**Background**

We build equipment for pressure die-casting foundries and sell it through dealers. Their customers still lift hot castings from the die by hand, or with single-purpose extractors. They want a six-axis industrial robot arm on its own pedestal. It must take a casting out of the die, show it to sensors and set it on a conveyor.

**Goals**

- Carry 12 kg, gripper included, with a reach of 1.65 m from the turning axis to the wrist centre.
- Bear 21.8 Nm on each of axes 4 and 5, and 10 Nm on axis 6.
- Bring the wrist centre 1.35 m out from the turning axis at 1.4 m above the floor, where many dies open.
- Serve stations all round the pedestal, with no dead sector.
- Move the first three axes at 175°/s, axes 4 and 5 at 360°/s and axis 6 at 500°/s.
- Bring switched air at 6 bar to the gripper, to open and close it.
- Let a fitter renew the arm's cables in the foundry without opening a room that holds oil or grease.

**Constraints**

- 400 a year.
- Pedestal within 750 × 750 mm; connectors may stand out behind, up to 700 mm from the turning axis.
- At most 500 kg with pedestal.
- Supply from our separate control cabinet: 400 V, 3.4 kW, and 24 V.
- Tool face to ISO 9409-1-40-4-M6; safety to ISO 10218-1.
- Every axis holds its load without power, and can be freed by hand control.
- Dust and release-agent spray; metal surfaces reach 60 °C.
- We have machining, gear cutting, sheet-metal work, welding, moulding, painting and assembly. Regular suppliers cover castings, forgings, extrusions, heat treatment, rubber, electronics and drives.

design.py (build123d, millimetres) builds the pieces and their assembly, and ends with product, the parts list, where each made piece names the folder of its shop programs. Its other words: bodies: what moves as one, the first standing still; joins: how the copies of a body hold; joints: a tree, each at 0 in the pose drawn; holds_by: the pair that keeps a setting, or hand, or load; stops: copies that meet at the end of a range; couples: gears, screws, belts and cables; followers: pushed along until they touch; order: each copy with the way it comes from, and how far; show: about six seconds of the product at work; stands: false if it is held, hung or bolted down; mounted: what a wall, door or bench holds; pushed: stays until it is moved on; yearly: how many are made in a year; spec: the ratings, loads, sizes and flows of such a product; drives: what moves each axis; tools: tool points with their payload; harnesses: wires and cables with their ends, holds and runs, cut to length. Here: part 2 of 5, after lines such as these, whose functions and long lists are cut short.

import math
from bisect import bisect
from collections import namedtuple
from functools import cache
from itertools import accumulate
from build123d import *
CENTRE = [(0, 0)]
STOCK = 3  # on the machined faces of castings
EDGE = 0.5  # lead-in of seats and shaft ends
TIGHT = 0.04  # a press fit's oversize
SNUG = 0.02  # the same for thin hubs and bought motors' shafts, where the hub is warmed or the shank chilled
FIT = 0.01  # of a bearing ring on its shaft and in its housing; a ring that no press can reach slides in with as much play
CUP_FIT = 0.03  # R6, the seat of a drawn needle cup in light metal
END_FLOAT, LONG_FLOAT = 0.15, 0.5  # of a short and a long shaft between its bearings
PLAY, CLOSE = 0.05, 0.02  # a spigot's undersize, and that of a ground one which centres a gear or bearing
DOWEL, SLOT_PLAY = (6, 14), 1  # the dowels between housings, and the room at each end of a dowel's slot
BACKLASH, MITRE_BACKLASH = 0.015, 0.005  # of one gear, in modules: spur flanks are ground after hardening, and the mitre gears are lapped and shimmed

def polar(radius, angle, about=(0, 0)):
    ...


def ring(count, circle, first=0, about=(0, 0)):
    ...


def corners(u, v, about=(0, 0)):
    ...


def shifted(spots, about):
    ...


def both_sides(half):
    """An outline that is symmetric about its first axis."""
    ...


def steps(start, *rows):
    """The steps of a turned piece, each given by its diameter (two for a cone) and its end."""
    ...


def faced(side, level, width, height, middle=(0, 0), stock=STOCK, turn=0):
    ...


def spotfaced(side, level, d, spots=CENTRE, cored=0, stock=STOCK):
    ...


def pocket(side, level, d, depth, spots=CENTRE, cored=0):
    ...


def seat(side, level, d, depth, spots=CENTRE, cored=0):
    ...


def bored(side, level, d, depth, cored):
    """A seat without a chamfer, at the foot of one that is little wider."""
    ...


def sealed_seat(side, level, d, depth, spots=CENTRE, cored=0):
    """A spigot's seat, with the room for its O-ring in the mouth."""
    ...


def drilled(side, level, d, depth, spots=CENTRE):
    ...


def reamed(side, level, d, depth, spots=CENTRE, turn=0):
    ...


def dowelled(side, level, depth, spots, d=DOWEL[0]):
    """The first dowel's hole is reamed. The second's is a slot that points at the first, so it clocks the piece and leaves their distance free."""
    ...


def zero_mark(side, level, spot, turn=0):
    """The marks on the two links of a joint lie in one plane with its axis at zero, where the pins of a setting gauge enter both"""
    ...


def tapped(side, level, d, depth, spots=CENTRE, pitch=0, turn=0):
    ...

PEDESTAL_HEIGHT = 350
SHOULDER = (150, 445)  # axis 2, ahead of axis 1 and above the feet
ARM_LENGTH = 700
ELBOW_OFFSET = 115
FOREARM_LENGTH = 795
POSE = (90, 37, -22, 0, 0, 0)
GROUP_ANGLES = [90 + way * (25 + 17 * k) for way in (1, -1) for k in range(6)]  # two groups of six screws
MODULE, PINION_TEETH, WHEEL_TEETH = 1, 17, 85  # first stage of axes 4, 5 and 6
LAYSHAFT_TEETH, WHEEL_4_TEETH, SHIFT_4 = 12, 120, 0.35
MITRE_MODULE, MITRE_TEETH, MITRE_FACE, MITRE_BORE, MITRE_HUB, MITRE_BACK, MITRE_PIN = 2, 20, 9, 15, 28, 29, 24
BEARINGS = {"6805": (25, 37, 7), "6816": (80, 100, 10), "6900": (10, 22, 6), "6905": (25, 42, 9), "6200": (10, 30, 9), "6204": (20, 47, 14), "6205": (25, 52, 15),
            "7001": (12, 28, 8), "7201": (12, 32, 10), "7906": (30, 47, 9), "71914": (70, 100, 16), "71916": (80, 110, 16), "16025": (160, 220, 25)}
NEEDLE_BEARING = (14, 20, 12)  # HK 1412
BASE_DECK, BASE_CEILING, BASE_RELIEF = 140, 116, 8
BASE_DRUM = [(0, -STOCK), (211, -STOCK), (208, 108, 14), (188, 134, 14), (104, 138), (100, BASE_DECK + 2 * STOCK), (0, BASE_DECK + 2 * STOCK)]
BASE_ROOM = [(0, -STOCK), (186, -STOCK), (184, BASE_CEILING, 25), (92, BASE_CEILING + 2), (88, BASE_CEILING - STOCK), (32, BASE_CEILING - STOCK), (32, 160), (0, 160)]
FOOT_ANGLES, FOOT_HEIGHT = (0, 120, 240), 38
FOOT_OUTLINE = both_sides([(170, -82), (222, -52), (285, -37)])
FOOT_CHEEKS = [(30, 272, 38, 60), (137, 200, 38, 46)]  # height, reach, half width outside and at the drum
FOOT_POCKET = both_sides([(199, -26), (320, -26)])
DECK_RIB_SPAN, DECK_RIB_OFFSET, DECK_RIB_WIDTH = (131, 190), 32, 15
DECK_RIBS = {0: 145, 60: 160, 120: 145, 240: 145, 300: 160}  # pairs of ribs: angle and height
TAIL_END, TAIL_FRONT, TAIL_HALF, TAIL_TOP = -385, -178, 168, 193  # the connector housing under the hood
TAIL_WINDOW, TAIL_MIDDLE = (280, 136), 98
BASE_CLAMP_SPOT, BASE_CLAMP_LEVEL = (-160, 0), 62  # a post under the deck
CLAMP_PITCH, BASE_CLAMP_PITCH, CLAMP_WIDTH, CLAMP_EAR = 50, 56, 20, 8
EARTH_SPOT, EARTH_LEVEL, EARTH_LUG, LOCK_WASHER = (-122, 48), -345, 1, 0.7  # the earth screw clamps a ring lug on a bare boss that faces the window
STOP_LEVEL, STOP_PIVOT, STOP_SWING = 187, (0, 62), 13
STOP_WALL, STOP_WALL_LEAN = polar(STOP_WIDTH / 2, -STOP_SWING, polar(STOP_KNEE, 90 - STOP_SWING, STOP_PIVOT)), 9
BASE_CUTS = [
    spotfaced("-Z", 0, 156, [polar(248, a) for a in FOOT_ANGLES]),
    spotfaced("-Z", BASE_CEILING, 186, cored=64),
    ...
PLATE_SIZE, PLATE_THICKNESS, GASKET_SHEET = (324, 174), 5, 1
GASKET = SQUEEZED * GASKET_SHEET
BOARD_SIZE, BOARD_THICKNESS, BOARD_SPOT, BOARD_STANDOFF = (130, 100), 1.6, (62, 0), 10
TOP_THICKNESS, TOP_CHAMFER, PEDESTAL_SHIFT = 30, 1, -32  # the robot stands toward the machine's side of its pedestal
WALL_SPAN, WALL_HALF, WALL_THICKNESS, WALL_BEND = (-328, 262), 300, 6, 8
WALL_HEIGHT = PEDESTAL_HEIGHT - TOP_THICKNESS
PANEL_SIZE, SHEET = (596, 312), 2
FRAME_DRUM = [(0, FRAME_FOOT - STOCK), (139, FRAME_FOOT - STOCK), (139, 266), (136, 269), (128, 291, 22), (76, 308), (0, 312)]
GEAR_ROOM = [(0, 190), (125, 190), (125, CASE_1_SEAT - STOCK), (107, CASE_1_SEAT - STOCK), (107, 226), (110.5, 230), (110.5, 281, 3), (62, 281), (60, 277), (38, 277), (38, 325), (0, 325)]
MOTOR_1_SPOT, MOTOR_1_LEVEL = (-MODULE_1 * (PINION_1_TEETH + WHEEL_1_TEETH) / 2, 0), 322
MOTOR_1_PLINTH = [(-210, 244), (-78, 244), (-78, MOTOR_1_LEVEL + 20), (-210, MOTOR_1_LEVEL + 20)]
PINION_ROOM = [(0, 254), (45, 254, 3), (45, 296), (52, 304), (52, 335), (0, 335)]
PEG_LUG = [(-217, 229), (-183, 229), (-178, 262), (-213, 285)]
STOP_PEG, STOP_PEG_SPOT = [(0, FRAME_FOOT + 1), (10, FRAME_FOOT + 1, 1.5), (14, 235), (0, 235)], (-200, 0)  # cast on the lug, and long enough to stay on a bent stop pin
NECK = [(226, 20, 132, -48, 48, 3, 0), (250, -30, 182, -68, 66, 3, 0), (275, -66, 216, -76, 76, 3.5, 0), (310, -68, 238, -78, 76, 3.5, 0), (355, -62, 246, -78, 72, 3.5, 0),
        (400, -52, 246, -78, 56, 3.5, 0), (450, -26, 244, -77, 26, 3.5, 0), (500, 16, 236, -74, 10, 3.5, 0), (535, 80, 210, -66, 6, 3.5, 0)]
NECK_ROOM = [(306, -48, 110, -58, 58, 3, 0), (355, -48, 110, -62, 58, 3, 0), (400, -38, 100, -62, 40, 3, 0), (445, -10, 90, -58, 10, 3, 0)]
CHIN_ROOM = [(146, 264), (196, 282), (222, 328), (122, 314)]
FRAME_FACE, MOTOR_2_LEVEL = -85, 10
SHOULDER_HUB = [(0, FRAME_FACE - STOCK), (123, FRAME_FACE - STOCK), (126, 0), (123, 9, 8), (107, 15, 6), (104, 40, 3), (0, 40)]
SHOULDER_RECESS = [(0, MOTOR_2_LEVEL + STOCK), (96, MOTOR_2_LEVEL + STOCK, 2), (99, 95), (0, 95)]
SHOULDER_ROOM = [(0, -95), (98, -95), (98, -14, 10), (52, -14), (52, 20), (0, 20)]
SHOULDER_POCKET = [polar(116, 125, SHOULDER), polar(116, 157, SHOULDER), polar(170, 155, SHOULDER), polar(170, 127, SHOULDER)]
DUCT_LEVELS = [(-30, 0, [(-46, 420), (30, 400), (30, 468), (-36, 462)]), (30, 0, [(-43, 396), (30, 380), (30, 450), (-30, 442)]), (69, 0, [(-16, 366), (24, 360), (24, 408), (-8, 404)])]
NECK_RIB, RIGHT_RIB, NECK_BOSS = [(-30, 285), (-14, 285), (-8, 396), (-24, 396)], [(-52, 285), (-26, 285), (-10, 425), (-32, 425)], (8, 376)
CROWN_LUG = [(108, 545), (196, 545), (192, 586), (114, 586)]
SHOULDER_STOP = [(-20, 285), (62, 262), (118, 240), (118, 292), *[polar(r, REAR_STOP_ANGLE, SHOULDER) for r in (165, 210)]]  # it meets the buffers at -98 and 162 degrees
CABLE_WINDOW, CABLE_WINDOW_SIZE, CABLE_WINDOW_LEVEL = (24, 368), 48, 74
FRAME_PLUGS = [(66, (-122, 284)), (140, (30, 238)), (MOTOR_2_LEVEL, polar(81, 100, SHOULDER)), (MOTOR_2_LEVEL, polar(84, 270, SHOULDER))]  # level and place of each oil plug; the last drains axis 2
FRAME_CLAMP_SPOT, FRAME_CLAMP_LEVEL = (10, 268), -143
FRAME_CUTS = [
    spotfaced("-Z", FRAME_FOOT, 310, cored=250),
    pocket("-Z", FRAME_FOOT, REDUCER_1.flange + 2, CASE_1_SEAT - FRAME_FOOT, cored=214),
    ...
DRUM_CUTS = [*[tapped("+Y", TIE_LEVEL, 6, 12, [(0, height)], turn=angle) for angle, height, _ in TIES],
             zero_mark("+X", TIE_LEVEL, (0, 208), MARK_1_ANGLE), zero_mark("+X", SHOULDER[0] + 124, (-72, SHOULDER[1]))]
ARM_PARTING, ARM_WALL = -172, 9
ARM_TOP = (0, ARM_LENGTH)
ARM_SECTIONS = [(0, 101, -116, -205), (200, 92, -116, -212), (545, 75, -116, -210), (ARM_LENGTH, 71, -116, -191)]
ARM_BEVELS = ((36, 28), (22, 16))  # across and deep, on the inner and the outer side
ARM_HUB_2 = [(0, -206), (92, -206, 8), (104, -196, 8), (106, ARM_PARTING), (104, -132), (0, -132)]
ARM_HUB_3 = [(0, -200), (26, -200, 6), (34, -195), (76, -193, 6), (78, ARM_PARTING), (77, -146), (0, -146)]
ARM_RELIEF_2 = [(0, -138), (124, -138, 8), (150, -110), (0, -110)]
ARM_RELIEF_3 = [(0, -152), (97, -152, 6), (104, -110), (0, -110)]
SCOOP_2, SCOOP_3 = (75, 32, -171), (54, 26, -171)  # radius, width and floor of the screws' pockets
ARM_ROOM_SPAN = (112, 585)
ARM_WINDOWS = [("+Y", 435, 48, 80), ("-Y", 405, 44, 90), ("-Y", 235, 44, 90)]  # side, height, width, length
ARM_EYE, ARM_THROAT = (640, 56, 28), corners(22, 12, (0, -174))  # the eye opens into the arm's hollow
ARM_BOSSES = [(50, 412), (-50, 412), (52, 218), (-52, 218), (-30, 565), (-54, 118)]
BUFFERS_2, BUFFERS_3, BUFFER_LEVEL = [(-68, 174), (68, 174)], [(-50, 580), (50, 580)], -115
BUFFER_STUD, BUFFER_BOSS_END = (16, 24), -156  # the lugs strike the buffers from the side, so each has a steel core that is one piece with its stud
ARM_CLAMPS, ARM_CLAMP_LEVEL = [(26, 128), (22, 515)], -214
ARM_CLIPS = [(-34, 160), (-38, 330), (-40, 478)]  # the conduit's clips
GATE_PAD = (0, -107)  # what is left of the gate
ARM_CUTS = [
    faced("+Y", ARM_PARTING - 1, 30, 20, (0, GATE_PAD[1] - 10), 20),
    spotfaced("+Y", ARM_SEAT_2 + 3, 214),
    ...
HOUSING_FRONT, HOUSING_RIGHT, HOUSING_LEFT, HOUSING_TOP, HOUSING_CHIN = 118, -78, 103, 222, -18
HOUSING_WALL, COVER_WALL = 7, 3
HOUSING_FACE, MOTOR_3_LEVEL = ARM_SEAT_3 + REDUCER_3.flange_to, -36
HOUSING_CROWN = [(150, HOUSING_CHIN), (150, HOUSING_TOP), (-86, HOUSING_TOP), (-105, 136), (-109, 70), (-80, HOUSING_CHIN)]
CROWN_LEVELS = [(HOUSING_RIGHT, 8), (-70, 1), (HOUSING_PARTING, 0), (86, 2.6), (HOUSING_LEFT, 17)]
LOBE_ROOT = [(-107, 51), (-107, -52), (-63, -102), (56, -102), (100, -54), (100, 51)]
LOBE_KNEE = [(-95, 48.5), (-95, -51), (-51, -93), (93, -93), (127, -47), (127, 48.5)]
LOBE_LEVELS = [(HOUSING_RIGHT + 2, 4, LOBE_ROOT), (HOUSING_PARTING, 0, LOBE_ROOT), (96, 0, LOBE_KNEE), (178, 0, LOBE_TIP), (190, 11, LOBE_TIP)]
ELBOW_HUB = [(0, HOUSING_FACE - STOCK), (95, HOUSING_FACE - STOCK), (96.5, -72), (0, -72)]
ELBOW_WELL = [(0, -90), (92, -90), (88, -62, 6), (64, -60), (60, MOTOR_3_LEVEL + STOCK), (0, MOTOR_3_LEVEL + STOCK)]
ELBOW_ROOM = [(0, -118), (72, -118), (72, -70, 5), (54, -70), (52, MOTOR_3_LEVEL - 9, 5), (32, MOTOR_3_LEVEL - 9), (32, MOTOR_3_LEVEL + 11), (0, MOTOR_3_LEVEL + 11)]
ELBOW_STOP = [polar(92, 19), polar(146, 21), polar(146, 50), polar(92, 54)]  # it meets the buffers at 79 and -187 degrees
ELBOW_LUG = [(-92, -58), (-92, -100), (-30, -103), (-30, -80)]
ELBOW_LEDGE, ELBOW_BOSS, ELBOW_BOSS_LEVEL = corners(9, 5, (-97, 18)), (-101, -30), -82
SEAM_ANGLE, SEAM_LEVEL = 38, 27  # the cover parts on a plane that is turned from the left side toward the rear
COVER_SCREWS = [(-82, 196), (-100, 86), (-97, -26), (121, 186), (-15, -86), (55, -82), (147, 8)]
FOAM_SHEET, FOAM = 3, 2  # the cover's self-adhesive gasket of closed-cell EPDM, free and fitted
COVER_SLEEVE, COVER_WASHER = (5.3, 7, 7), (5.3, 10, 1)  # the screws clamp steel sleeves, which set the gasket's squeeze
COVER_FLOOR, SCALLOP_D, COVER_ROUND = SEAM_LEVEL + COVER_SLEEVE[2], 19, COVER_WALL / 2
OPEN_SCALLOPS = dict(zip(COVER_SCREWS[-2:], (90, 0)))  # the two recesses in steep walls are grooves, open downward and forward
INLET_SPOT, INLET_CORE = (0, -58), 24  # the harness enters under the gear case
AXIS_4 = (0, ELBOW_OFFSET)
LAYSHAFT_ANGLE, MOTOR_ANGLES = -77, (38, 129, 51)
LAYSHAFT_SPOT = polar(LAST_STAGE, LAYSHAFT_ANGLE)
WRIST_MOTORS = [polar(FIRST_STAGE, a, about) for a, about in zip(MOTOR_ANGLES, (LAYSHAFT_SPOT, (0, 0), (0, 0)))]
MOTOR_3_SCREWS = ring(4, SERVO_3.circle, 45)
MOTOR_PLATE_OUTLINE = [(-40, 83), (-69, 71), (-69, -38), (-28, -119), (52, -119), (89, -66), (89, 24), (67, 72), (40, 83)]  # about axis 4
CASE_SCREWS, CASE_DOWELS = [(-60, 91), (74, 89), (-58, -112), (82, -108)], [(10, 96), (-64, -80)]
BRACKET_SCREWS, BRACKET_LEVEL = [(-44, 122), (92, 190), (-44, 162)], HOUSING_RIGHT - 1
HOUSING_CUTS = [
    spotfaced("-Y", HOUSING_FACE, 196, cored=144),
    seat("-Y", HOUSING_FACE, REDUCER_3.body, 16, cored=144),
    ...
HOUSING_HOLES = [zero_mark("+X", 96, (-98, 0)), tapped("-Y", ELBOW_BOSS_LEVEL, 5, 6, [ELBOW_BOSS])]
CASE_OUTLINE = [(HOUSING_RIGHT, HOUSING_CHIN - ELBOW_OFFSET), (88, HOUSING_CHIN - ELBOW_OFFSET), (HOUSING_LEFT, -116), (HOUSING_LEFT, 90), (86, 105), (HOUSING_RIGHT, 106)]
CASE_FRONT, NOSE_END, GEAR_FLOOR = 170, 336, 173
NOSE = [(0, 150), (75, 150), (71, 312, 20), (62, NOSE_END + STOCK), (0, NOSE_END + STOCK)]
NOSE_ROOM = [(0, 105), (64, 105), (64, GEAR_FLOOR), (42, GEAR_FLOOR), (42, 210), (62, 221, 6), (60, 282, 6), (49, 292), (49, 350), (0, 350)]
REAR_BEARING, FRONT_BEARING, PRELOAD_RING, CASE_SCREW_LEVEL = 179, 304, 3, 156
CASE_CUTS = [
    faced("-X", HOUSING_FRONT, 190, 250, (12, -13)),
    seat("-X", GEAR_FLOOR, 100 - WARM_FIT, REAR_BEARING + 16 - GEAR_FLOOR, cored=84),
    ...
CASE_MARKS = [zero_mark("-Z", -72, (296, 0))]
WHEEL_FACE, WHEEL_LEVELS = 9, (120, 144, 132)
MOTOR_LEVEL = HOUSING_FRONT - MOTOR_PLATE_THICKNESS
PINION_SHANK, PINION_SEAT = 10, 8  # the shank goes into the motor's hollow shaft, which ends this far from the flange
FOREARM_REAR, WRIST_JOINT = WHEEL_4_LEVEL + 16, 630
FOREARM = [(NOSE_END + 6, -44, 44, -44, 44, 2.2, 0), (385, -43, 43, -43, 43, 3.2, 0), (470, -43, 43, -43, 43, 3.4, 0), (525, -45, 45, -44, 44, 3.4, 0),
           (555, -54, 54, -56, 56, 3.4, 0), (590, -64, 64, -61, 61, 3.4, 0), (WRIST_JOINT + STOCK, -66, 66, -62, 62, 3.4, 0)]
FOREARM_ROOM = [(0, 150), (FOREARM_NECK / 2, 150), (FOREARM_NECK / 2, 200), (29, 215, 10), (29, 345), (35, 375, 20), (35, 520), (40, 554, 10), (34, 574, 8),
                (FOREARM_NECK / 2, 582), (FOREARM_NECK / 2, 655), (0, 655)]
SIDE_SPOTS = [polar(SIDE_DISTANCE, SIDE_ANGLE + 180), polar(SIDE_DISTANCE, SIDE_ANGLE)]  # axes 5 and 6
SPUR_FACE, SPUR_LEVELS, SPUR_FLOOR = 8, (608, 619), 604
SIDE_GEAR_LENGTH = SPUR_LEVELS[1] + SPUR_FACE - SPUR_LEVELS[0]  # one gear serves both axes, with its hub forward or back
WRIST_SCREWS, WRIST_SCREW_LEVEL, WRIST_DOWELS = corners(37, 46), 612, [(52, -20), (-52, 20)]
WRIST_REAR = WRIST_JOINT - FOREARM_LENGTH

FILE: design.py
WRIST = [(WRIST_REAR - STOCK, -66, 66, -62, 62, 3.4, 0), (-125, -65, 65, -63, 63, 3.3, 0), (-80, -61, 61, -61, 61, 3.2, 0), (-40, -58, 58, -58, 58, 3.2, 0), (0, -57, 57, -55, 55, 3.2, 0),
         (25, -55, 55, -48, 48, 3.2, 0), (42, -51, 51, -33, 33, 3.2, 0), (51, -46, 46, -14, 14, 3.2, 0)]
FORK_HALF, CAP_LEVEL, CHAMBER_D, CHAMBER_FLOOR = 30.5, 66, 70, 36
WRIST_SEAL, FLANGE_SEAL = (55, 63, 5), (33, 42, 4)
FORK_GAP = both_sides([(70, -80), (-86, -80), (-45, -16)])
CHEEK = [(0, 34), (50, 34), (50, 46, 8), (44.5, CAP_LEVEL - 3), (44, CAP_LEVEL + STOCK), (0, CAP_LEVEL + STOCK)]
CHEEK_RIDGE = [(-128, 50), (-30, 50), (-30, 65), (-100, 66)]
WRIST_ROOM = [(0, WRIST_REAR - 25), (12, WRIST_REAR - 25), (12, WRIST_REAR + 14), (27, WRIST_REAR + 18, 6), (26, -75, 15), (0, -75)]
# Each hypoid pinion is one piece with its shaft. A needle bearing carries it just behind the teeth, and a matched pair of angular-contact bearings takes its thrust:
# a nut clamps their inner rings, and the forearm a ring behind their outer ones, which is ground to nip them and stays clear of its pocket's floor
THRUST_D, THRUST_THICKNESS, THRUST_DEPTH, NEEDLE_END = 37, 3, 4, -37
NEEDLE_MOUTH = NEEDLE_END - NEEDLE_BEARING[2] - 1  # the cups pass a wider bore, and are pressed from here against a shoulder
THRUST_PAIR = (WRIST_REAR + THRUST_THICKNESS, WRIST_REAR + THRUST_THICKNESS + 2 * BEARINGS["7201"][2])
THRUST_STEPS, THRUST_BORE = steps(0, (THRUST_D - 4 * PLAY, THRUST_THICKNESS)), steps(0, (27, THRUST_THICKNESS))
SIDE_GEAR_SPAN = (SPUR_LEVELS[0] - FOREARM_LENGTH, SPUR_LEVELS[0] + SIDE_GEAR_LENGTH - FOREARM_LENGTH)
HYPOID_PINION_STEPS = steps(SIDE_GEAR_SPAN[0] - 7, (10, SIDE_GEAR_SPAN[0] + 1), (11 + SNUG, SIDE_GEAR_SPAN[1] + 1), (12 + FIT, THRUST_PAIR[1]), (17, NEEDLE_END - 15), (14, -31), ((13.4, 11.4), -14))
WRIST_CAP_SCREWS = ring(4, 79, 45)
WRIST_PLUGS, WRIST_PLUG_LEVEL = ring(2, 82), 48  # for grease, in the fork's two ends
WRIST_CUTS = [
    faced("-X", WRIST_REAR, 136, 130),
    pocket("-X", WRIST_REAR, THRUST_D, THRUST_DEPTH, SIDE_SPOTS),
    seat("-X", WRIST_REAR + THRUST_DEPTH, 32 - FIT, THRUST_PAIR[1] - WRIST_REAR - THRUST_DEPTH, SIDE_SPOTS),
    pocket("-X", THRUST_PAIR[1], 27, 1, SIDE_SPOTS),
    drilled("-X", THRUST_PAIR[1], NEEDLE_BEARING[1] + 0.5, NEEDLE_MOUTH - THRUST_PAIR[1], SIDE_SPOTS),
    reamed("-X", NEEDLE_MOUTH, NEEDLE_BEARING[1] - CUP_FIT, NEEDLE_END - NEEDLE_MOUTH, SIDE_SPOTS),
    drilled("-X", NEEDLE_END, 14.5, 21, SIDE_SPOTS),
    seat("-X", WRIST_REAR, 30 + FIT, 9 + LONG_FLOAT, cored=24),
    tapped("-X", WRIST_REAR, 8, 19, WRIST_SCREWS),
    *dowelled("-X", WRIST_REAR, 9, WRIST_DOWELS),
    *[cut for side, way in (("+Y", 1), ("-Y", -1)) for cut in (
        spotfaced(side, way * CAP_LEVEL, 94, cored=34),
        *sealed_seat(side, way * CAP_LEVEL, CHAMBER_D, CAP_LEVEL - CHAMBER_FLOOR, cored=34),
        bored(side, way * CHAMBER_FLOOR, WRIST_SEAL[1], 7, cored=34),
        tapped(side, way * CAP_LEVEL, 3, 8, WRIST_CAP_SCREWS))],
    spotfaced("+X", WRIST_PLUG_LEVEL, 14, WRIST_PLUGS, stock=4),
    tapped("+X", WRIST_PLUG_LEVEL, 8, 10, WRIST_PLUGS, 1),
    drilled("+X", WRIST_PLUG_LEVEL, 7, 18, WRIST_PLUGS),
]
WRIST_MARKS = [zero_mark("-Z", -50, (0, -40))]
WRIST_CAP_STEPS, WRIST_CAP_BORE = steps(-8, (38, -6), (CHAMBER_D - PLAY, 0), (87, 6)), steps(-8, (28 + FIT, 0), (23, 1.5))
WRIST_CAP_CUTS = [drilled("+Z", 6, 3.4, 6, WRIST_CAP_SCREWS), pocket("+Z", 6, 6, 3, WRIST_CAP_SCREWS)]

# The trunnion and a hollow hub are screwed to the tilt body's sides through the cheeks, whose seals run on their rims.
# Each hypoid wheel is screwed and dowelled to its shaft's shoulder
TILT_HALF, SNOUT_END, HUB_TOP, WHEEL_SEAT, WHEEL_WEB = 29, 64, 36, 47, 53
HUB_ANGLES, SMALL_DOWEL = (45, 90, 135, 225, 270, 315), (4, 10)
TRUNNION_SCREWS, TRUNNION_DOWEL, HUB_SCREWS = [polar(22, a) for a in HUB_ANGLES], [polar(22, 180)], [polar(23.5, a) for a in HUB_ANGLES]
TRUNNION_SCREW_LEVEL, HUB_SCREW_LEVEL = HUB_TOP - 4, HUB_TOP - 3
HYPOID_SCREWS, HYPOID_DOWELS = [polar(11, a) for a in (60, 120, 240, 300)], ring(2, 22)
HYPOID_D = 68  # set 5 carries the torque of axis 6 as well as its own, 36 Nm rated and 68 at peak; this size bears 40 and 80
HYPOID_WHEEL = [(7, WHEEL_SEAT), (16, WHEEL_SEAT), (19, 50.2), (HYPOID_D / 2, 50.2), (HYPOID_D / 2, 59), (21, 59), (15.5, WHEEL_WEB), (7, WHEEL_WEB)]
WHEEL_END = [(30, WHEEL_SEAT), (14 - CLOSE, CAP_LEVEL - 8), (12 + FIT, CAP_LEVEL)]
WHEEL_END_CUTS = [tapped("+Z", WHEEL_SEAT, 4, 7.5, HYPOID_SCREWS), reamed("+Z", WHEEL_SEAT, 4, 6, HYPOID_DOWELS)]
MITRE_SEAT, MITRE_PIN_CUT = (MITRE_BORE + SNUG, MITRE_BACK), drilled("+X", MITRE_BORE / 2 + 1, 3, MITRE_BORE + 2, [(0, MITRE_PIN)])
TRUNNION_STEPS, TRUNNION_BORE = steps(18, (30 - CLOSE, TILT_HALF), (WRIST_SEAL[0], HUB_TOP), *WHEEL_END), steps(18, (22 + FIT, 24 + LONG_FLOAT), (18, 26))
TRUNNION_CUTS = [*WHEEL_END_CUTS, drilled("+Z", HUB_TOP, 4.5, HUB_TOP - TILT_HALF, TRUNNION_SCREWS), pocket("+Z", HUB_TOP, 8, HUB_TOP - TRUNNION_SCREW_LEVEL, TRUNNION_SCREWS),
                 reamed("+Z", HUB_TOP, 4, HUB_TOP - TILT_HALF, TRUNNION_DOWEL)]
HUB_STEPS, HUB_BORE = steps(26, (41 - CLOSE, TILT_HALF), (WRIST_SEAL[0], HUB_TOP)), steps(26, (34, TILT_HALF), (37 - FIT, HUB_TOP))
HUB_CUTS = [drilled("+Z", HUB_TOP, 3.4, HUB_TOP - TILT_HALF, HUB_SCREWS), pocket("+Z", HUB_TOP, 6, HUB_TOP - HUB_SCREW_LEVEL, HUB_SCREWS)]
CROSS_SHAFT_STEPS = steps(-24, (10 + FIT, -18), (13, 14), MITRE_SEAT, (25 + FIT, HUB_TOP), *WHEEL_END)
CROSS_SHAFT_CUTS = [*WHEEL_END_CUTS, MITRE_PIN_CUT]

TILT_DRUM = [(0, -TILT_HALF - STOCK), (39.5, -TILT_HALF - STOCK, 5), (41, 0), (39.5, TILT_HALF + STOCK, 5), (0, TILT_HALF + STOCK)]
TILT_SNOUT = both_sides([(-28.5, -28.5, 13), (0, -29.3), (28.5, -28.5, 13)])  # its corners take the retainer's screws
FLANGE_BEARINGS, RETAINER_SCREWS, TILT_PLUG, TILT_PLUG_LEVEL = (32, 52), ring(4, 58, 45), (8, 0), -38
TILT_CUTS = [
    spotfaced("+Y", TILT_HALF, 86),
    seat("+Y", TILT_HALF, 41, TILT_HALF),
    tapped("+Y", TILT_HALF, 3, 8, HUB_SCREWS),
    spotfaced("-Y", -TILT_HALF, 86),
    seat("-Y", -TILT_HALF, 30, 30),
    tapped("-Y", -TILT_HALF, 4, 8.5, TRUNNION_SCREWS),
    reamed("-Y", -TILT_HALF, 4, 6, TRUNNION_DOWEL),
    spotfaced("+X", SNOUT_END, 76),
    seat("+X", SNOUT_END, 47 - FIT, SNOUT_END - FLANGE_BEARINGS[0]),
    pocket("+X", FLANGE_BEARINGS[0], 43, 22),
    tapped("+X", SNOUT_END, 4, 10, RETAINER_SCREWS),
    spotfaced("-X", TILT_PLUG_LEVEL, 14, [TILT_PLUG], stock=4),
    tapped("-X", TILT_PLUG_LEVEL, 8, 10, [TILT_PLUG], 1),
    drilled("-X", TILT_PLUG_LEVEL, 7, 19, [TILT_PLUG]),
]
TILT_MARKS = [zero_mark("-Z", -41, (0, -10))]  # it also serves axis 6, with the tool face's dowel hole
# The flange's four screws (2.5 Nm) clamp a matched pair of angular-contact bearings, back to back, through two spacers of one length,
# which are ground so that the retainer nips the outer rings; two dowels drive the flange
SPINDLE_SCREWS, SPINDLE_DOWELS = [polar(8, a) for a in (60, 120, 240, 300)], ring(2, 16)
SPINDLE_END, SPACER_LENGTH = 68, FLANGE_BEARINGS[1] - FLANGE_BEARINGS[0] - BEARINGS["7906"][2]
SPINDLE_STEPS = steps(16, MITRE_SEAT, (35, FLANGE_BEARINGS[0]), (30 + FIT, 60), (24 - CLOSE, SPINDLE_END))
SPINDLE_CUTS = [tapped("+Z", SPINDLE_END, 4, 11, SPINDLE_SCREWS), reamed("+Z", SPINDLE_END, 4, 6, SPINDLE_DOWELS), MITRE_PIN_CUT]
SPACER_STEPS, SPACER_BORE = steps(0, (47 - 2 * PLAY, SPACER_LENGTH)), steps(0, (41, SPACER_LENGTH))
INNER_SPACER_STEPS, INNER_SPACER_BORE = steps(0, (35, SPACER_LENGTH)), steps(0, (30 + 2 * PLAY, SPACER_LENGTH))
RETAINER_STEPS, RETAINER_BORE = steps(-3, (47 - PLAY, 0), (70, 4), (45.5, 8)), steps(-3, (40, 4), (FLANGE_SEAL[1], 8))
RETAINER_FLATS = 57
RETAINER_CUTS = [drilled("+Z", 4, 4.5, 4, RETAINER_SCREWS), *[faced("+Z", -0.2, *size, spot, 4.2) for size, first in (((20, 42), 0), ((42, 20), 90)) for spot in ring(2, RETAINER_FLATS + 20, first)]]
# tool face to ISO 9409-1-40-4-M6
TOOL_FLOOR, TOOL_WEB = -10, 6.5
TOOL_STEPS, TOOL_BORE, TOOL_RECESS = steps(-24, (FLANGE_SEAL[0], -12), (50, 0)), steps(-24, (24, TOOL_FLOOR - TOOL_WEB)), steps(TOOL_FLOOR, (25, 0))
TOOL_CUTS = [tapped("+Z", 0, 6, 12, ring(4, 40, 45)), reamed("+Z", 0, 6, 7, [(0, 20)]), *dowelled("+Z", TOOL_FLOOR, TOOL_WEB, SPINDLE_DOWELS, 4), drilled("+Z", TOOL_FLOOR, 4.5, TOOL_WEB, SPINDLE_SCREWS)]

# ---------------------------------------------------------------- valve box and boom

BRACKET_THICKNESS, BOX_LEVEL = 4, 229
BRACKET_SPAN, BRACKET_REACH = (-62, 150), 66
BRACKET_TIE = (-28, 190)  # a cable tie goes through two holes
BRACKET_LEG = [(-62, 104, 10), (-26, 104, 10), (10, 150, 20), (150, 150, 10)]
BOX_MIDDLE, BOX_SIZE, BOX_RIM, LID_THICKNESS = (23, 0), (214, 174, 102), 18, 8
BOX_SCREWS = corners(70, 50)
LID_SCREWS = corners(85, BOX_SIZE[1] / 2 + 11)
LID_CUTS = [tapped("+Z", LID_THICKNESS, 4, LID_THICKNESS, LID_SCREWS)]
CONDUIT_SPOT, AIR_SPOT, HOSE_SPOT = (-46, 60), (34, 42), (-20, 50)  # on the box's end walls
CONDUIT_D, CONDUIT_HOLE, AIR_HOLE, CLIP_HEIGHT, ELBOW_BEND = 30.5, 32.5, 14.5, 26, 28
VALVE_SIZE, VALVE_SPOT, VALVE_SOCKET = (64, 84, 62), (0, -8), (-30, -30, 52)
VALVE_SCREWS = ring(2, 80, 0, VALVE_SPOT)
BRACKET_CUTS = [tapped("+Z", BOX_LEVEL, 4, BRACKET_THICKNESS, shifted(BOX_SCREWS + VALVE_SCREWS, BOX_MIDDLE))]
TUBE, TUBE_WALL, TUBE_CORNER, BOOM_LEVEL = 25, 2, 3, 257
# the boom runs on inside the box, and is welded along its side wall
BOOM_START, BOOM_SIDE, BOOM_LENGTH, BOOM_CLIP = BOX_MIDDLE[0] - BOX_SIZE[0] / 2 + SHEET, SHEET + (TUBE - BOX_SIZE[1]) / 2, 640, 547
STAY_START, STAY_SIDE, STAY_LENGTH = -70, -(BOX_SIZE[1] + TUBE) / 2, 225
BOOM_CUTS = [drilled("+Y", TUBE / 2, 6.6, TUBE_WALL, [(BOOM_CLIP, 0)]), drilled("-Y", -TUBE / 2, 16, TUBE_WALL, [(BOOM_CLIP, 0)])]  # the nut goes in through the far wall
ARM_BUNDLE, FRAME_BUNDLE = 21, 27  # the harness on the arm, and where it leaves the frame
ARM_CUSHION, BASE_CUSHION, CUSHION_SQUEEZE = (20, 27), (16, 27), 2  # bore and outside of the rubber sleeves, and how far their saddles press them flat
TWIN_RINGS = [(ARM_BUNDLE, (19, 14)), (CONDUIT_D, (46, 18))]  # of the clips on the frame's drum


def clamp_cuts(pitch):
    return [drilled("-Y", 0, 6.6, CLAMP_EAR, ring(2, pitch, 0, (0, CLAMP_WIDTH / 2)))]


# ---------------------------------------------------------------- places

WAYS = {"+X": (1, 0, 0), "-X": (-1, 0, 0), "+Y": (0, 1, 0), "-Y": (0, -1, 0), "+Z": (0, 0, 1), "-Z": (0, 0, -1)}


def point(side, level, spot=(0, 0)):
    """A spot on a side is (y, z), (x, z) or (x, y)."""
    k = "XYZ".index(side[1])
    return (*spot[:k], level, *spot[k:])


def facing(side, level=0, spot=(0, 0), spin=0):
    """The place whose z points to that side."""
    return Plane(point(side, level, spot), (0, 1, 0) if "X" in side else (1, 0, 0), WAYS[side]).location * Rot(0, 0, spin)


def row(link, side, level, spots):
    return [link * facing(side, level, spot) for spot in spots]


def meshed(line, teeth, mate_teeth, mate_spin=0):
    """The spin of a gear that lies in the direction `line` from its mate."""
    return line + 180 + 180 / teeth - (mate_spin - line) * mate_teeth / teeth


BASE = Pos(0, 0, PEDESTAL_HEIGHT) * Rot(0, 0, 90)
FRAME = BASE * Rot(0, 0, POSE[0])
LOWER = FRAME * Pos(SHOULDER[0], 0, SHOULDER[1]) * Rot(0, POSE[1], 0)
ELBOW = LOWER * Pos(0, 0, ARM_LENGTH) * Rot(0, POSE[2], 0)
CASE = ELBOW * Pos(0, 0, ELBOW_OFFSET)
FORE = CASE * Rot(POSE[3], 0, 0)
FORK = FORE * Pos(FOREARM_LENGTH, 0, 0)
TILT = FORK * Rot(0, POSE[4], 0)
TOOL = TILT * Rot(POSE[5], 0, 0)
DOOR = BASE * facing("+X", WALL_SPAN[0], (PEDESTAL_SHIFT, WALL_HEIGHT / 2 - PEDESTAL_HEIGHT))
PLATE = BASE * facing("+X", TAIL_END - GASKET - PLATE_THICKNESS, (0, TAIL_MIDDLE))
BOARD = PLATE * Pos(*BOARD_SPOT, PLATE_THICKNESS + BOARD_STANDOFF)
MOTORS = [FRAME * facing("+Z", MOTOR_1_LEVEL, MOTOR_1_SPOT, 90), FRAME * facing("+Y", MOTOR_2_LEVEL, SHOULDER, 180)]
MOTOR_3 = ELBOW * facing("+Y", MOTOR_3_LEVEL)
SERVOS = row(CASE, "-X", MOTOR_LEVEL, WRIST_MOTORS)
SEAM = ELBOW * Rot(0, 0, SEAM_ANGLE)
BOX = ELBOW * Pos(*BOX_MIDDLE, BOX_LEVEL)
LAYSHAFT_SPIN = meshed(LAYSHAFT_ANGLE, LAYSHAFT_TEETH, WHEEL_4_TEETH)
PINIONS = [CASE * facing("+X", MOTOR_LEVEL + PINION_SEAT, spot, meshed(angle, PINION_TEETH, WHEEL_TEETH, spin))
           for spot, angle, spin in zip(WRIST_MOTORS, MOTOR_ANGLES, (LAYSHAFT_SPIN, 0, 0))]

# ---------------------------------------------------------------- features

UP, DOWN = (Align.CENTER, Align.CENTER, Align.MIN), (Align.CENTER, Align.CENTER, Align.MAX)
CUT = Mode.SUBTRACT


def outline(points, side="+Z", level=0, radius=0):
    """A closed outline on a side; a third number on a point is that corner's own radius."""
    spots, edges, ends = [Vector(point(side, level, p[:2])) for p in points], [], []
    for k, (spot, p) in enumerate(zip(spots, points)):
        r = p[2] if len(p) > 2 else radius
        back, on = (spots[k - 1] - spot).normalized(), (spots[(k + 1) % len(spots)] - spot).normalized()
        half = math.radians(back.get_angle(on)) / 2
        run = r / math.tan(half) if r else 0
        ends.append((spot + back * run, r and spot + (back + on).normalized() * (r / math.sin(half) - r), spot + on * run))
    for (start, middle, end), (following, _, _) in zip(ends, ends[1:] + ends[:1]):
        if isinstance(middle, Vector):
            edges.append(Edge.make_three_point_arc(start, middle, end))
        edges.append(Edge.make_line(end, following))
    return Face(Wire(edges))


def inset(points, by):
    """A polygon with all its sides moved inward."""
    way = math.copysign(1, sum(a[0] * b[1] - b[0] * a[1] for a, b in zip(points, points[1:] + points[:1])))
    normals = [Vector(a[1] - b[1], b[0] - a[0]).normalized() * way for a, b in zip(points, points[1:] + points[:1])]
    return [tuple(Vector(*p) + (m + n) * (by / (1 + m.dot(n))))[:2] for p, m, n in zip(points, normals[-1:] + normals, normals)]


def prism(points, side, start, end, radius=0, mode=Mode.ADD):
    extrude(outline(points, side, start, radius), end - start, dir=WAYS["+" + side[1]], mode=mode)


def drafted(points, side, levels, radius, mode=Mode.ADD):
    """A cast body through an outline that is drawn in at each level."""
    loft([outline(inset(own[0] if own else points, by), side, level, max(radius - by / 2, 1)) for level, by, *own in levels], ruled=True, mode=mode)


def spun(profile, side="+Z", spot=(0, 0), mode=Mode.ADD):
    """A body of revolution through (radius, level) points."""
    place = facing(side, 0, spot)
    revolve(place * outline(profile, "+Y"), Axis(place.position, WAYS[side]), mode=mode)


def bosses(side, root, top, d, spots, mode=Mode.ADD):
    """Round bosses with 3 degrees of draft."""
    with Locations(*row(Location(), side, root, spots)):
        Cone(d / 2 + abs(top - root) * math.tan(math.radians(3)), d / 2, abs(top - root), align=UP, mode=mode)


def rods(side, start, end, d, spots=CENTRE, mode=Mode.ADD, turn=0):
    with Locations(*row(Rot(0, 0, turn), "+" + side[1], min(start, end), spots)):
        Cylinder(d / 2, abs(end - start), align=UP, mode=mode)


def cutter(cut):
    """What one machined feature takes away, below z = 0. A negative `cored` leaves a spigot of that diameter."""
    with BuildPart() as room:
        if cut.kind == "face":
            Box(*cut.size, cut.depth, align=DOWN)
        elif cut.kind == "slot":
            along = Plane(facing(cut.side)).to_local_coords(Vector(point(cut.side, 0, cut.along)))
            with BuildSketch():
                SlotCenterToCenter(2 * SLOT_PLAY, cut.size, math.degrees(math.atan2(along.Y, along.X)))
            extrude(amount=-cut.depth)
        else:
            r, lead, inner = cut.size / 2, EDGE * (cut.kind == "seat"), max(-cut.cored / 2, 0)
            profile = [(inner, 0), *([(r + lead, 0)] if lead else []), (r, -lead), (r, -cut.depth)]
            if cut.kind == "tap":
                profile += [(r - cut.pitch / 2, -cut.depth), (r - cut.pitch / 2, -cut.depth - 3 * cut.pitch)]
            spun([*profile, (inner, profile[-1][1])])
    return room.solid()


def machine(cuts):
    """Takes a table of machined features off the piece, kind by kind."""
    for kinds in (("face", "pocket", "bore"), ("seat", "ream", "slot", "tap"), ("drill",)):
        rooms = [(cut, cutter(cut)) for cut in cuts if cut.kind in kinds]
        if rooms:
            add([place * room for cut, room in rooms for place in row(Rot(0, 0, cut.turn), cut.side, cut.level, cut.spots)], mode=CUT)


def contour(rows, inside=False):
    """The (radius, z) points along turned steps, with a chamfer on each edge that stands out."""
    way, points = -1 if inside else 1, []
    radii = [(d[0] / 2, d[1] / 2) if isinstance(d, tuple) else (d / 2, d / 2) for d, _, _ in rows]
    for k, ((first, last), (_, start, end)) in enumerate(zip(radii, rows)):
        rise = way * (first - radii[k - 1][1]) if k else 9
        fall = way * (last - radii[k + 1][0]) if k + 1 < len(rows) else 9
        a, b = (EDGE * (step > EDGE + 0.4 and first == last) for step in (rise, fall))
        points += [(first - way * a, start), (first, start + a), (last, end - b), (last - way * b, end)]
    return [p for p, before in zip(points, [None, *points]) if p != before]


def bore_contour(outer, bore):
    """A blind bore has no chamfer at its floor."""
    points = contour(bore, True)
    if bore[0][1] > outer[0][1]:
        points[:2] = [(bore[0][0] / 2, bore[0][1])]
    if bore[-1][2] < outer[-1][2]:
        points[-2:] = [(bore[-1][0] / 2, bore[-1][2])]
    return points


def turned(outer, *bores):
    """Revolves stepped diameters about z."""
    spun([(0, outer[0][1]), *contour(outer), (0, outer[-1][2])])
    for bore in filter(None, bores):
        spun([(0, bore[0][1]), *bore_contour(outer, bore), (0, bore[-1][2])], mode=CUT)


def flank(module, teeth, shift=0, backlash=BACKLASH):
    """(radius, half the tooth's angle) from the root to the tip of a 20 degree involute."""
    pitch, pressure = module * teeth / 2, math.radians(20)
    base, root, top = pitch * math.cos(pressure), pitch + module * (shift - 1.25), pitch + module * (shift + 1)
    involute = lambda r: math.tan(math.acos(min(base / r, 1))) - math.acos(min(base / r, 1))
    half = (math.pi / 2 + 2 * shift * math.tan(pressure) - backlash) / teeth + involute(pitch)
    low = max(base, root)
    return [(r, math.degrees(half - involute(r))) for r in ([root] if base > root + 0.05 else []) + [low, (low + top) / 2, top]]


def hobbed(teeth, start, end, module=MODULE, shift=0):
    """Cuts the gaps of a spur gear; a tooth points along x."""
    side = [(r, 180 / teeth - a) for r, a in flank(module, teeth, shift)]
    left, right = ([polar(r, way * a) for r, a in side] for way in (1, -1))
    with BuildSketch() as gap:
        with BuildLine():
            for points in (left, right):
                ThreePointArc(*points[-3:])
            Polyline(*left[-3::-1], *right[:-2])
            Polyline(left[-1], polar(side[-1][0] + module, side[-1][1]), polar(side[-1][0] + module, -side[-1][1]), right[-1])
        make_face()
    extrude([Pos(0, 0, start) * Rot(0, 0, (k + 0.5) * 360 / teeth) * gap.face() for k in range(teeth)], end - start, dir=(0, 0, 1), mode=CUT)


def section(x, y0, y1, z0, z1, n, mid):
    """A full, rounded outline across x, which leans in from its parting at height mid."""
    y, half, edges = (y0 + y1) / 2, (y1 - y0) / 2, []
    for high in (z1 - mid, z0 - mid):
        lean = math.tan(math.radians(2.5)) * abs(high)
        turns = [k * math.pi / 400 for k in range(401)]
        rise = [abs(math.sin(t)) ** (2 / n) if 0 < k < 400 else 0 for k, t in enumerate(turns)]
        fine = [Vector(x, y + (half - lean * r) * math.copysign(abs(math.cos(t)) ** (2 / n), math.cos(t)), mid + high * r) for t, r in zip(turns, rise)]
        run = [0, *accumulate((b - a).length for a, b in zip(fine, fine[1:]))]
        spots = [(bisect(run, s := run[-1] * k / 12) - 1, s) for k in range(1, 12)]
        points = [fine[0], *(fine[i] + (fine[i + 1] - fine[i]) * ((s - run[i]) / (run[i + 1] - run[i])) for i, s in spots), fine[-1]]
        ways = [Vector(0, -lean, way * high).normalized() * (run[-1] / 12) for way in (1, -1)]
        edges.append(Edge.make_spline(points, ways, parameters=list(range(13)), scale=False))
    return Wire(edges)

def even(rows, count=16):
    """Rows at even steps, on curves through the given ones that never overshoot them."""
    spans = [math.hypot(b[0] - a[0], max(abs(v - u) for u, v in zip(a[1:5], b[1:5]))) for a, b in zip(rows, rows[1:])]
    rates = [[(v - u) / h for u, v in zip(a, b)] for a, b, h in zip(rows, rows[1:], spans)]
    slopes = [rates[0], *([2 * p * q / (p + q) if p * q > 0 else 0 for p, q in zip(a, b)] for a, b in zip(rates, rates[1:])), rates[-1]]
    out = []
    for i in range(count):
        s, k = i * sum(spans) / (count - 1), 0
        while k < len(spans) - 1 and s > spans[k]:
            s, k = s - spans[k], k + 1
        t, h = s / spans[k], spans[k]
        out.append([(1 + 2 * t) * (1 - t) ** 2 * a + t * (1 - t) ** 2 * h * p + t * t * (3 - 2 * t) * b + t * t * (t - 1) * h * q
                    for a, b, p, q in zip(rows[k], rows[k + 1], slopes[k], slopes[k + 1])])
    return out


def sculpted(rows, plane=Plane.XY, mode=Mode.ADD):
    add(Solid.make_loft([plane * section(*r) for r in even(rows)]), mode=mode)


def bent(path, thickness, radius):
    """The section of a bent sheet, as points with corner radii: the sheet lies to the left of the path."""
    ways = [(Vector(*b) - Vector(*a)).normalized() for a, b in zip(path, path[1:])]
    near, far = [], []
    for p, a, b in zip(path, ways[:1] + ways, ways + ways[-1:]):
        turn = round(a.cross(b).Z)
        q = Vector(*p) + Vector(-a.Y - b.Y, a.X + b.X) * (thickness / (1 + a.dot(b)))
        near.append((*p, {0: 0, 1: radius + thickness, -1: radius}[turn]))
        far.append((q.X, q.Y, {0: 0, 1: radius, -1: radius + thickness}[turn]))
    return near + far[::-1]


def lathe_piece(outer, bore=(), cuts=()):
    with BuildPart() as piece:
        turned(outer, bore)
        machine(cuts)
    return piece.part


def casting(body, core, cuts=()):
    with BuildPart() as piece:
        add(body)
        if core:
            add(core, mode=CUT)
        machine(cuts)
    return piece.part


# ---------------------------------------------------------------- castings and cover

@cache
def base_body():
    with BuildPart() as foot:
        drafted(FOOT_OUTLINE, "+Z", [(-STOCK, 0), (FOOT_HEIGHT - 2, 1.2), (FOOT_HEIGHT + 2, 4)], 8)
        loft([outline(both_sides([(170, -root), (reach, -half)]), "+Z", z, 5) for z, reach, half, root in FOOT_CHEEKS], ruled=True)
    with BuildPart() as niche:
        drafted(FOOT_POCKET, "+Z", [(FOOT_HEIGHT + 2, 0), (150, -3)], 6)
    with BuildPart() as body:
        spun(BASE_DRUM)
        with Locations(*[Rot(0, 0, a) for a in FOOT_ANGLES]):
            add(foot.part)
            add(niche.part, mode=CUT)
        for angle, height in DECK_RIBS.items():
            for way in (1, -1):
                rib = corners((DECK_RIB_SPAN[1] - DECK_RIB_SPAN[0]) / 2, DECK_RIB_WIDTH / 2, (sum(DECK_RIB_SPAN) / 2, way * DECK_RIB_OFFSET))
                drafted([polar(v, angle + 90, polar(u, angle)) for u, v in rib], "+Z", [(120, 0), (height - 2, 1), (height, 3)], 4)
        wall = [(z, STOP_WALL[0] + (z - STOP_WALL[1]) * math.tan(math.radians(STOP_WALL_LEAN)), back) for z, back in ((FOOT_HEIGHT + 2, STOP_LEVEL + 2), (150, STOP_LEVEL - 2))]
        loft([outline(both_sides([(back, -half), (2 * STOP_LEVEL + 22 - back, -half)]), "+Z", z, 1.5) for z, half, back in wall], ruled=True, mode=CUT)
        tail = both_sides([(TAIL_END - STOCK - 12, -TAIL_HALF), (TAIL_FRONT - 25, -TAIL_HALF), (TAIL_FRONT, -TAIL_HALF + 40)])
        drafted(tail, "+Z", [(-STOCK, 0), (TAIL_TOP + STOCK, 4)], 6)
        split(bisect_by=Plane.YZ.offset(TAIL_END - STOCK))
        drafted(both_sides([(-225, -162), (-130, -150)]), "+Z", [(-STOCK, 0), (124, 3), (132, 10)], 10)
    return body.part


@cache
def base_core():
    with BuildPart() as core:
        spun(BASE_ROOM)
        prism(corners(TAIL_WINDOW[0] / 2, TAIL_WINDOW[1] / 2, (0, TAIL_MIDDLE)), "+X", TAIL_END - 15, TAIL_END + 30, 12)
        prism(corners(TAIL_HALF - 13, 79, (0, TAIL_MIDDLE - 1)), "+X", TAIL_END + 20, TAIL_FRONT - 32, 22)
        prism(corners(110, 45, (0, 65)), "+X", TAIL_FRONT - 40, -100, 20)
        drafted(corners(12, 38, BASE_CLAMP_SPOT), "+Z", [(BASE_CLAMP_LEVEL - STOCK, 0), (125, -2)], 8, CUT)
        prism(corners(20, 45, (0, STOP_PIVOT[1] + 25)), "+X", STOP_LEVEL - 41, STOP_LEVEL + 5, 18, CUT)
        prism(corners(48, 52, (0, 80)), "+X", STOP_LEVEL - 14, STOP_LEVEL + 5, 18, CUT)
        prism(corners(26, 24, (EARTH_SPOT[0] - 15, EARTH_SPOT[1] - 13)), "+X", EARTH_LEVEL - 2, EARTH_LEVEL + 20, 10, CUT)
        # only the feet touch the pedestal
        rods("+Z", -STOCK, BASE_RELIEF, 432)
        prism(corners(135, TAIL_HALF + 3, (-270, 0)), "+Z", -STOCK, BASE_RELIEF, 12)
    return core.part


def make_base():
    return casting(base_body(), base_core(), BASE_CUTS)


UPRIGHT = Plane((0, 0, 0), (0, 0, 1), (0, 1, 0))


@cache
def frame_body():
    with BuildPart() as plinth:
        drafted(MOTOR_1_PLINTH, "+Y", [(-64, 17), (-47, 1.2), (0, 0), (47, 1.2), (64, 17)], 8)
        split(bisect_by=Plane.XY.offset(MOTOR_1_LEVEL + STOCK), keep=Keep.BOTTOM)
    with BuildPart() as body:
        spun(FRAME_DRUM)
        sculpted(NECK, UPRIGHT)
        spun(SHOULDER_HUB, "+Y", SHOULDER)
        add(plinth.part)
        drafted(PEG_LUG, "+Y", [(-22, 5), (-17, 0.6), (0, 0), (17, 0.6), (22, 5)], 6)
        spun(STOP_PEG, "+Z", STOP_PEG_SPOT)
        drafted(CROWN_LUG, "+Y", [(-80, 5), (-76, 2), (-40, 1), (-36, 4)], 6)
        drafted(SHOULDER_STOP, "+Y", [(-112, 5), (-107, 1.6), (-50, 0)], 10)
        bosses("+Y", 10, CABLE_WINDOW_LEVEL, CABLE_WINDOW_SIZE + 18, [CABLE_WINDOW])
        drafted(None, "+Y", DUCT_LEVELS, 14)
        drafted(NECK_RIB, "+Y", [(20, -1), (67, 0), (71, 3)], 5)
        drafted(RIGHT_RIB, "+Y", [(-72, 3), (-68, 0), (-20, -1)], 5)
        spun([(0, 55), (26, 55), (19, 83, 9), (0, 83)], "-Y", NECK_BOSS)
        drafted(SHOULDER_POCKET, "+Y", [(-58, 9), (-54, 3), (-46, 0.5), (50, -1.5)], 14, CUT)
        spun(SHOULDER_RECESS, "+Y", SHOULDER, CUT)
        bosses("+Y", 0, 43, 14, [polar(106, 163, SHOULDER)])
        for level, spot in FRAME_PLUGS[:2]:
            bosses("+Y", level - 20, level + STOCK, 30, [spot])
        drafted(corners(14, 35, FRAME_CLAMP_SPOT), "+Y", [(FRAME_CLAMP_LEVEL - STOCK, 1), (-80, -1)], 6)
    return body.part


@cache
def frame_core():
    with BuildPart() as core:
        sculpted(NECK_ROOM, UPRIGHT)
        rods("+Y", 0, 82, CABLE_WINDOW_SIZE, [CABLE_WINDOW])
        rods("+Y", -100, 100, 240, [SHOULDER], CUT)
        spun(GEAR_ROOM)
        spun(PINION_ROOM, "+Z", MOTOR_1_SPOT)
        spun(SHOULDER_ROOM, "+Y", SHOULDER)
        prism(CHIN_ROOM, "+Y", -95, 30, 10)
    return core.part


def make_frame():
    return casting(frame_body(), frame_core(), FRAME_CUTS + DRUM_CUTS)


def arm_section(z, wall=0):
    """The lower arm's bevelled section at a height."""
    k = min(bisect([s[0] for s in ARM_SECTIONS], z), len(ARM_SECTIONS) - 1)
    low, high = ARM_SECTIONS[k - 1], ARM_SECTIONS[k]
    _, half, inner, outer = (a + (b - a) * (z - low[0]) / (high[0] - low[0]) for a, b in zip(low, high))
    (in_x, in_y), (out_x, out_y) = ARM_BEVELS
    out_y = min(out_y, (ARM_PARTING - outer) / 2)
    side = [(half - in_x, inner), (half - 1, inner - in_y), (half, ARM_PARTING), (half - 1, outer + out_y), (half - out_x, outer)]
    points = inset(side + [(-x, y) for x, y in reversed(side)], wall)
    return outline([(*p, 0 if k in (2, 7) else 12) for k, p in enumerate(points)], "+Z", z)


def scoop(radius, width, level, middle, about):
    """A bean-shaped pocket's outline round a group of screws."""
    at = lambda r, a, by=0: point("+Y", level, polar(by, middle + a + 90, polar(r, middle + a, about)))
    far, near, span = radius + width / 2, radius - width / 2, 43
    arcs = [(at(far, -span), at(far, 0), at(far, span)), (at(far, span), at(radius, span, width / 2), at(near, span)),
            (at(near, span), at(near, 0), at(near, -span)), (at(near, -span), at(radius, -span, -width / 2), at(far, -span))]
    return Face(Wire([Edge.make_three_point_arc(*arc) for arc in arcs]))


@cache
def lower_arm_body():
    with BuildPart() as body:
        loft([arm_section(s[0]) for s in ARM_SECTIONS], ruled=True)
        for relief, hub, (radius, width, floor), about in ((ARM_RELIEF_2, ARM_HUB_2, SCOOP_2, (0, 0)), (ARM_RELIEF_3, ARM_HUB_3, SCOOP_3, ARM_TOP)):
            spun(relief, "+Y", about, CUT)
            spun(hub, "+Y", about)
            for middle in (sum(GROUP_ANGLES[:6]) / 6, sum(GROUP_ANGLES[6:]) / 6):
                loft([scoop(radius, width, floor - 2, middle, about), scoop(radius, width + 12, -216, middle, about)], ruled=True, mode=CUT)
        bosses("+Y", -160, BUFFER_LEVEL + STOCK, 36, BUFFERS_2 + BUFFERS_3)
        bosses("-Y", -200, ARM_CLAMP_LEVEL - STOCK, 20, ARM_BOSSES + ARM_CLIPS)
        for spot in ARM_CLAMPS:
            drafted(corners(35, 13, spot), "+Y", [(ARM_CLAMP_LEVEL - STOCK, 1), (-200, 0)], 8)
        drafted(corners(14, 6, (0, GATE_PAD[1] + STOCK)), "+Y", [(ARM_PARTING, 0), (ARM_PARTING + 18, 0.6)], 1)
        height, width, length = ARM_EYE
        drafted(corners(width / 2, length / 2, (0, height)), "+Y", [(-215, -2), (ARM_PARTING - 2, 1)], 12, CUT)
    return body.part


@cache
def lower_arm_core():
    with BuildPart() as core:
        loft([arm_section(z, ARM_WALL) for z in (ARM_ROOM_SPAN[0], ARM_SECTIONS[1][0], ARM_SECTIONS[2][0], ARM_ROOM_SPAN[1])], ruled=True)
        spun([(0, -148), (130, -148), (165, -110), (0, -110)], "+Y", mode=CUT)
        rods("+Y", BUFFER_BOSS_END, -110, 34, BUFFERS_2 + BUFFERS_3, CUT)
        prism(ARM_THROAT, "+Z", ARM_ROOM_SPAN[1] - 10, ARM_EYE[0] + 10, 7)
        for side, height, width, length in ARM_WINDOWS:
            with BuildSketch(Plane(facing(side, ARM_PARTING, (0, height)))):
                Ellipse(width / 2, length / 2)
            extrude(amount=64 if side == "+Y" else 48)
    return core.part


def make_lower_arm():
    return casting(lower_arm_body(), lower_arm_core(), ARM_CUTS)


@cache
def elbow_skin(wall=0, rounded=0):
    """The one faceted body of arm housing and cover, or the room inside it."""
    with BuildPart() as skin:
        for points, levels in ((HOUSING_CROWN, CROWN_LEVELS), (LOBE_ROOT, LOBE_LEVELS)):
            ends = {0: wall, len(levels) - 2: -wall / 2, len(levels) - 1: -wall}
            with BuildPart() as lobe:
                drafted(points, "+Y", [(y + ends.get(k, wall / 2 * (y < 0)), by + wall, *own) for k, (y, by, *own) in enumerate(levels)], 16)
                if rounded:
                    fillet([edge for edge in lobe.edges() if edge.bounding_box().min.Y > levels[-2][0] - wall], rounded)
    return skin.part


def seam_plane(offset=0):
    return Plane(Rot(0, 0, SEAM_ANGLE) * facing("+Y", SEAM_LEVEL + offset))


@cache
def arm_housing_body():
    with BuildPart() as body:
        add(elbow_skin())
        spun(ELBOW_HUB, "+Y")
        drafted(ELBOW_STOP, "+Y", [(HOUSING_FACE + 1, 4), (HOUSING_FACE + 4, 1), (-70, 0)], 5)
        drafted(ELBOW_LUG, "+Y", [(-70, 3), (-67, 0), (-40, 0), (-37, 3)], 7)
        drafted(ELBOW_LEDGE, "+Y", [(ELBOW_BOSS_LEVEL, 1), (-60, 0)], 3)
        bosses("-Y", -65, ELBOW_BOSS_LEVEL, 16, [(-78, -87)])
        bosses("-Y", -60, ELBOW_BOSS_LEVEL, 13, [ELBOW_BOSS])
        bosses("-Y", -72, BRACKET_LEVEL - STOCK, 22, BRACKET_SCREWS)
        rods("+X", 50, 130, 46, [INLET_SPOT])
        split(bisect_by=Plane.YZ.offset(HOUSING_FRONT + STOCK), keep=Keep.BOTTOM)
        split(bisect_by=seam_plane(STOCK), keep=Keep.BOTTOM)
    return body.part


@cache
def arm_housing_core():
    with BuildPart() as core:
        add(elbow_skin(HOUSING_WALL))
        split(bisect_by=Plane.YZ.offset(HOUSING_FRONT - 20), keep=Keep.BOTTOM)
        split(bisect_by=seam_plane(12), keep=Keep.BOTTOM)
        spun(ELBOW_WELL, "+Y", mode=CUT)
        rods("+Y", SEAM_LEVEL - 18, SEAM_LEVEL + 15, 20, COVER_SCREWS, CUT, SEAM_ANGLE)
        rods("+Y", -80, -65, 20, BRACKET_SCREWS, CUT)
        prism(shifted(inset(MOTOR_PLATE_OUTLINE, -2), AXIS_4), "+X", HOUSING_FRONT - 24, HOUSING_FRONT + 12, 8)
        spun(ELBOW_ROOM, "+Y")
        rods("+Y", MOTOR_3_LEVEL - 22, MOTOR_3_LEVEL, 18, MOTOR_3_SCREWS, CUT)
        rods("+X", HOUSING_FRONT - 50, HOUSING_FRONT + 12, INLET_CORE, [INLET_SPOT])
    return core.part


def make_arm_housing():
    return casting(arm_housing_body(), arm_housing_core(), HOUSING_CUTS + HOUSING_HOLES)


def scallop(spot, floor, d, rounded=0, length=220):
    """A screw's recess, which widens outward by one degree."""
    with BuildPart() as recess:
        with BuildSketch():
            if spot in OPEN_SCALLOPS:
                with Locations((d / 2, 0)):
                    SlotCenterToCenter(d, d)
            else:
                Circle(d / 2)
        extrude(amount=length, taper=-1)
        if rounded:
            fillet(recess.edges().group_by(Axis.Z)[0], rounded)
    return facing("+Y", floor, spot, OPEN_SCALLOPS.get(spot, 0)) * recess.part


@cache
def cover_skin():
    """The cover's outer shape; y is square to the seam."""
    with BuildPart() as skin:
        add(elbow_skin(), rotation=(0, 0, -SEAM_ANGLE))
        split(bisect_by=Plane(facing("+Y", SEAM_LEVEL + FOAM)))
        lobe_root = Vector(0, HOUSING_LEFT, LOBE_KNEE[0][1]).rotate(Axis.Z, -SEAM_ANGLE)
        fillet(min(skin.edges(), key=lambda edge: edge.distance_to(lobe_root)), COVER_ROUND)
        add([scallop(spot, COVER_FLOOR, SCALLOP_D, COVER_ROUND) for spot in COVER_SCREWS], mode=CUT)
    return skin.part


@cache
def cover_room():
    """The room in the cover; the walls round the recesses blend into its sides."""
    with BuildPart() as room:
        add(elbow_skin(COVER_WALL, COVER_ROUND), rotation=(0, 0, -SEAM_ANGLE))
        split(bisect_by=Plane(facing("+Y", SEAM_LEVEL)))
        for spot in COVER_SCREWS:
            add(scallop(spot, SEAM_LEVEL - 5, SCALLOP_D + 2 * COVER_WALL), mode=CUT)
            fillet([edge for edge in room.edges(Select.NEW) if edge.center().Y > SEAM_LEVEL + 0.01], COVER_ROUND)
    return room.part


@cache
def make_housing_cover():
    with BuildPart() as cover:
        add(cover_skin())
        add(cover_room(), mode=CUT)
        rods("+Y", SEAM_LEVEL, COVER_FLOOR, COVER_SLEEVE[1] - 2 * TIGHT, COVER_SCREWS, CUT)
    return cover.part


def make_cover_gasket():
    """As wide as the housing's wall."""
    plane = seam_plane()
    rim, room = (plane.to_local_coords(elbow_skin(wall).split(plane, Keep.TOP).faces().filter_by(plane).sort_by(SortBy.AREA)[-1]) for wall in (0, HOUSING_WALL))
    spots = [(u, -v) for u, v in COVER_SCREWS]
    with BuildPart() as window:
        extrude(room, FOAM_SHEET, dir=(0, 0, 1))
        rods("+Z", 0, FOAM_SHEET, SCALLOP_D + 2 * COVER_WALL, spots, CUT)
    with BuildPart() as gasket:
        extrude(rim, FOAM_SHEET, dir=(0, 0, 1))
        add(window.part, mode=CUT)
        rods("+Z", 0, FOAM_SHEET, COVER_SLEEVE[1] + 0.5, spots, CUT)
    return gasket.part


@cache
def gear_case_body():
    with BuildPart() as body:
        drafted(CASE_OUTLINE, "+X", [(HOUSING_FRONT - STOCK, 0), (CASE_FRONT - 8, 1.2), (CASE_FRONT, 8)], 12)
        spun(NOSE, "+X")
        spun([(0, 150), (56, 150), (54, GEAR_FLOOR + 8, 8), (22, GEAR_FLOOR + 15, 10), (0, GEAR_FLOOR + 15)], "+X", LAYSHAFT_SPOT)
        for u, v in CASE_SCREWS:
            niche = corners(25, 25, (u + math.copysign(15, u), v + math.copysign(15, v)))
            drafted(niche, "+X", [(CASE_SCREW_LEVEL + 1.5, 0), (CASE_FRONT + 5, -1)], 10, CUT)
    return body.part


@cache
def gear_case_core():
    with BuildPart() as core:
        spun(NOSE_ROOM, "+X")
        rods("+X", 105, WHEEL_LEVELS[0] + WHEEL_FACE + 4, 93, [LAYSHAFT_SPOT])
        rods("+X", 105, GEAR_FLOOR, 34, [LAYSHAFT_SPOT])
        rods("+X", 105, WHEEL_LEVELS[0] + WHEEL_FACE + 4, 26, WRIST_MOTORS[:1])
    return core.part


def make_gear_case():
    return casting(gear_case_body(), gear_case_core(), CASE_CUTS + CASE_MARKS)


@cache
def forearm_body():
    with BuildPart() as body:
        sculpted(FOREARM)
        spun([(0, FOREARM_REAR - STOCK), (42, FOREARM_REAR - STOCK), (42, 312), (50, 317), (50, NOSE_END + 6), (40, NOSE_END + 18), (0, NOSE_END + 18)], "+X")
        for u, v in WRIST_SCREWS:
            prism(corners(20, 20, (u + math.copysign(12, u), v + math.copysign(12, v))), "+X", 500, WRIST_SCREW_LEVEL, 8, CUT)
    return body.part


@cache
def forearm_core():
    with BuildPart() as core:
        spun(FOREARM_ROOM, "+X")
    return core.part
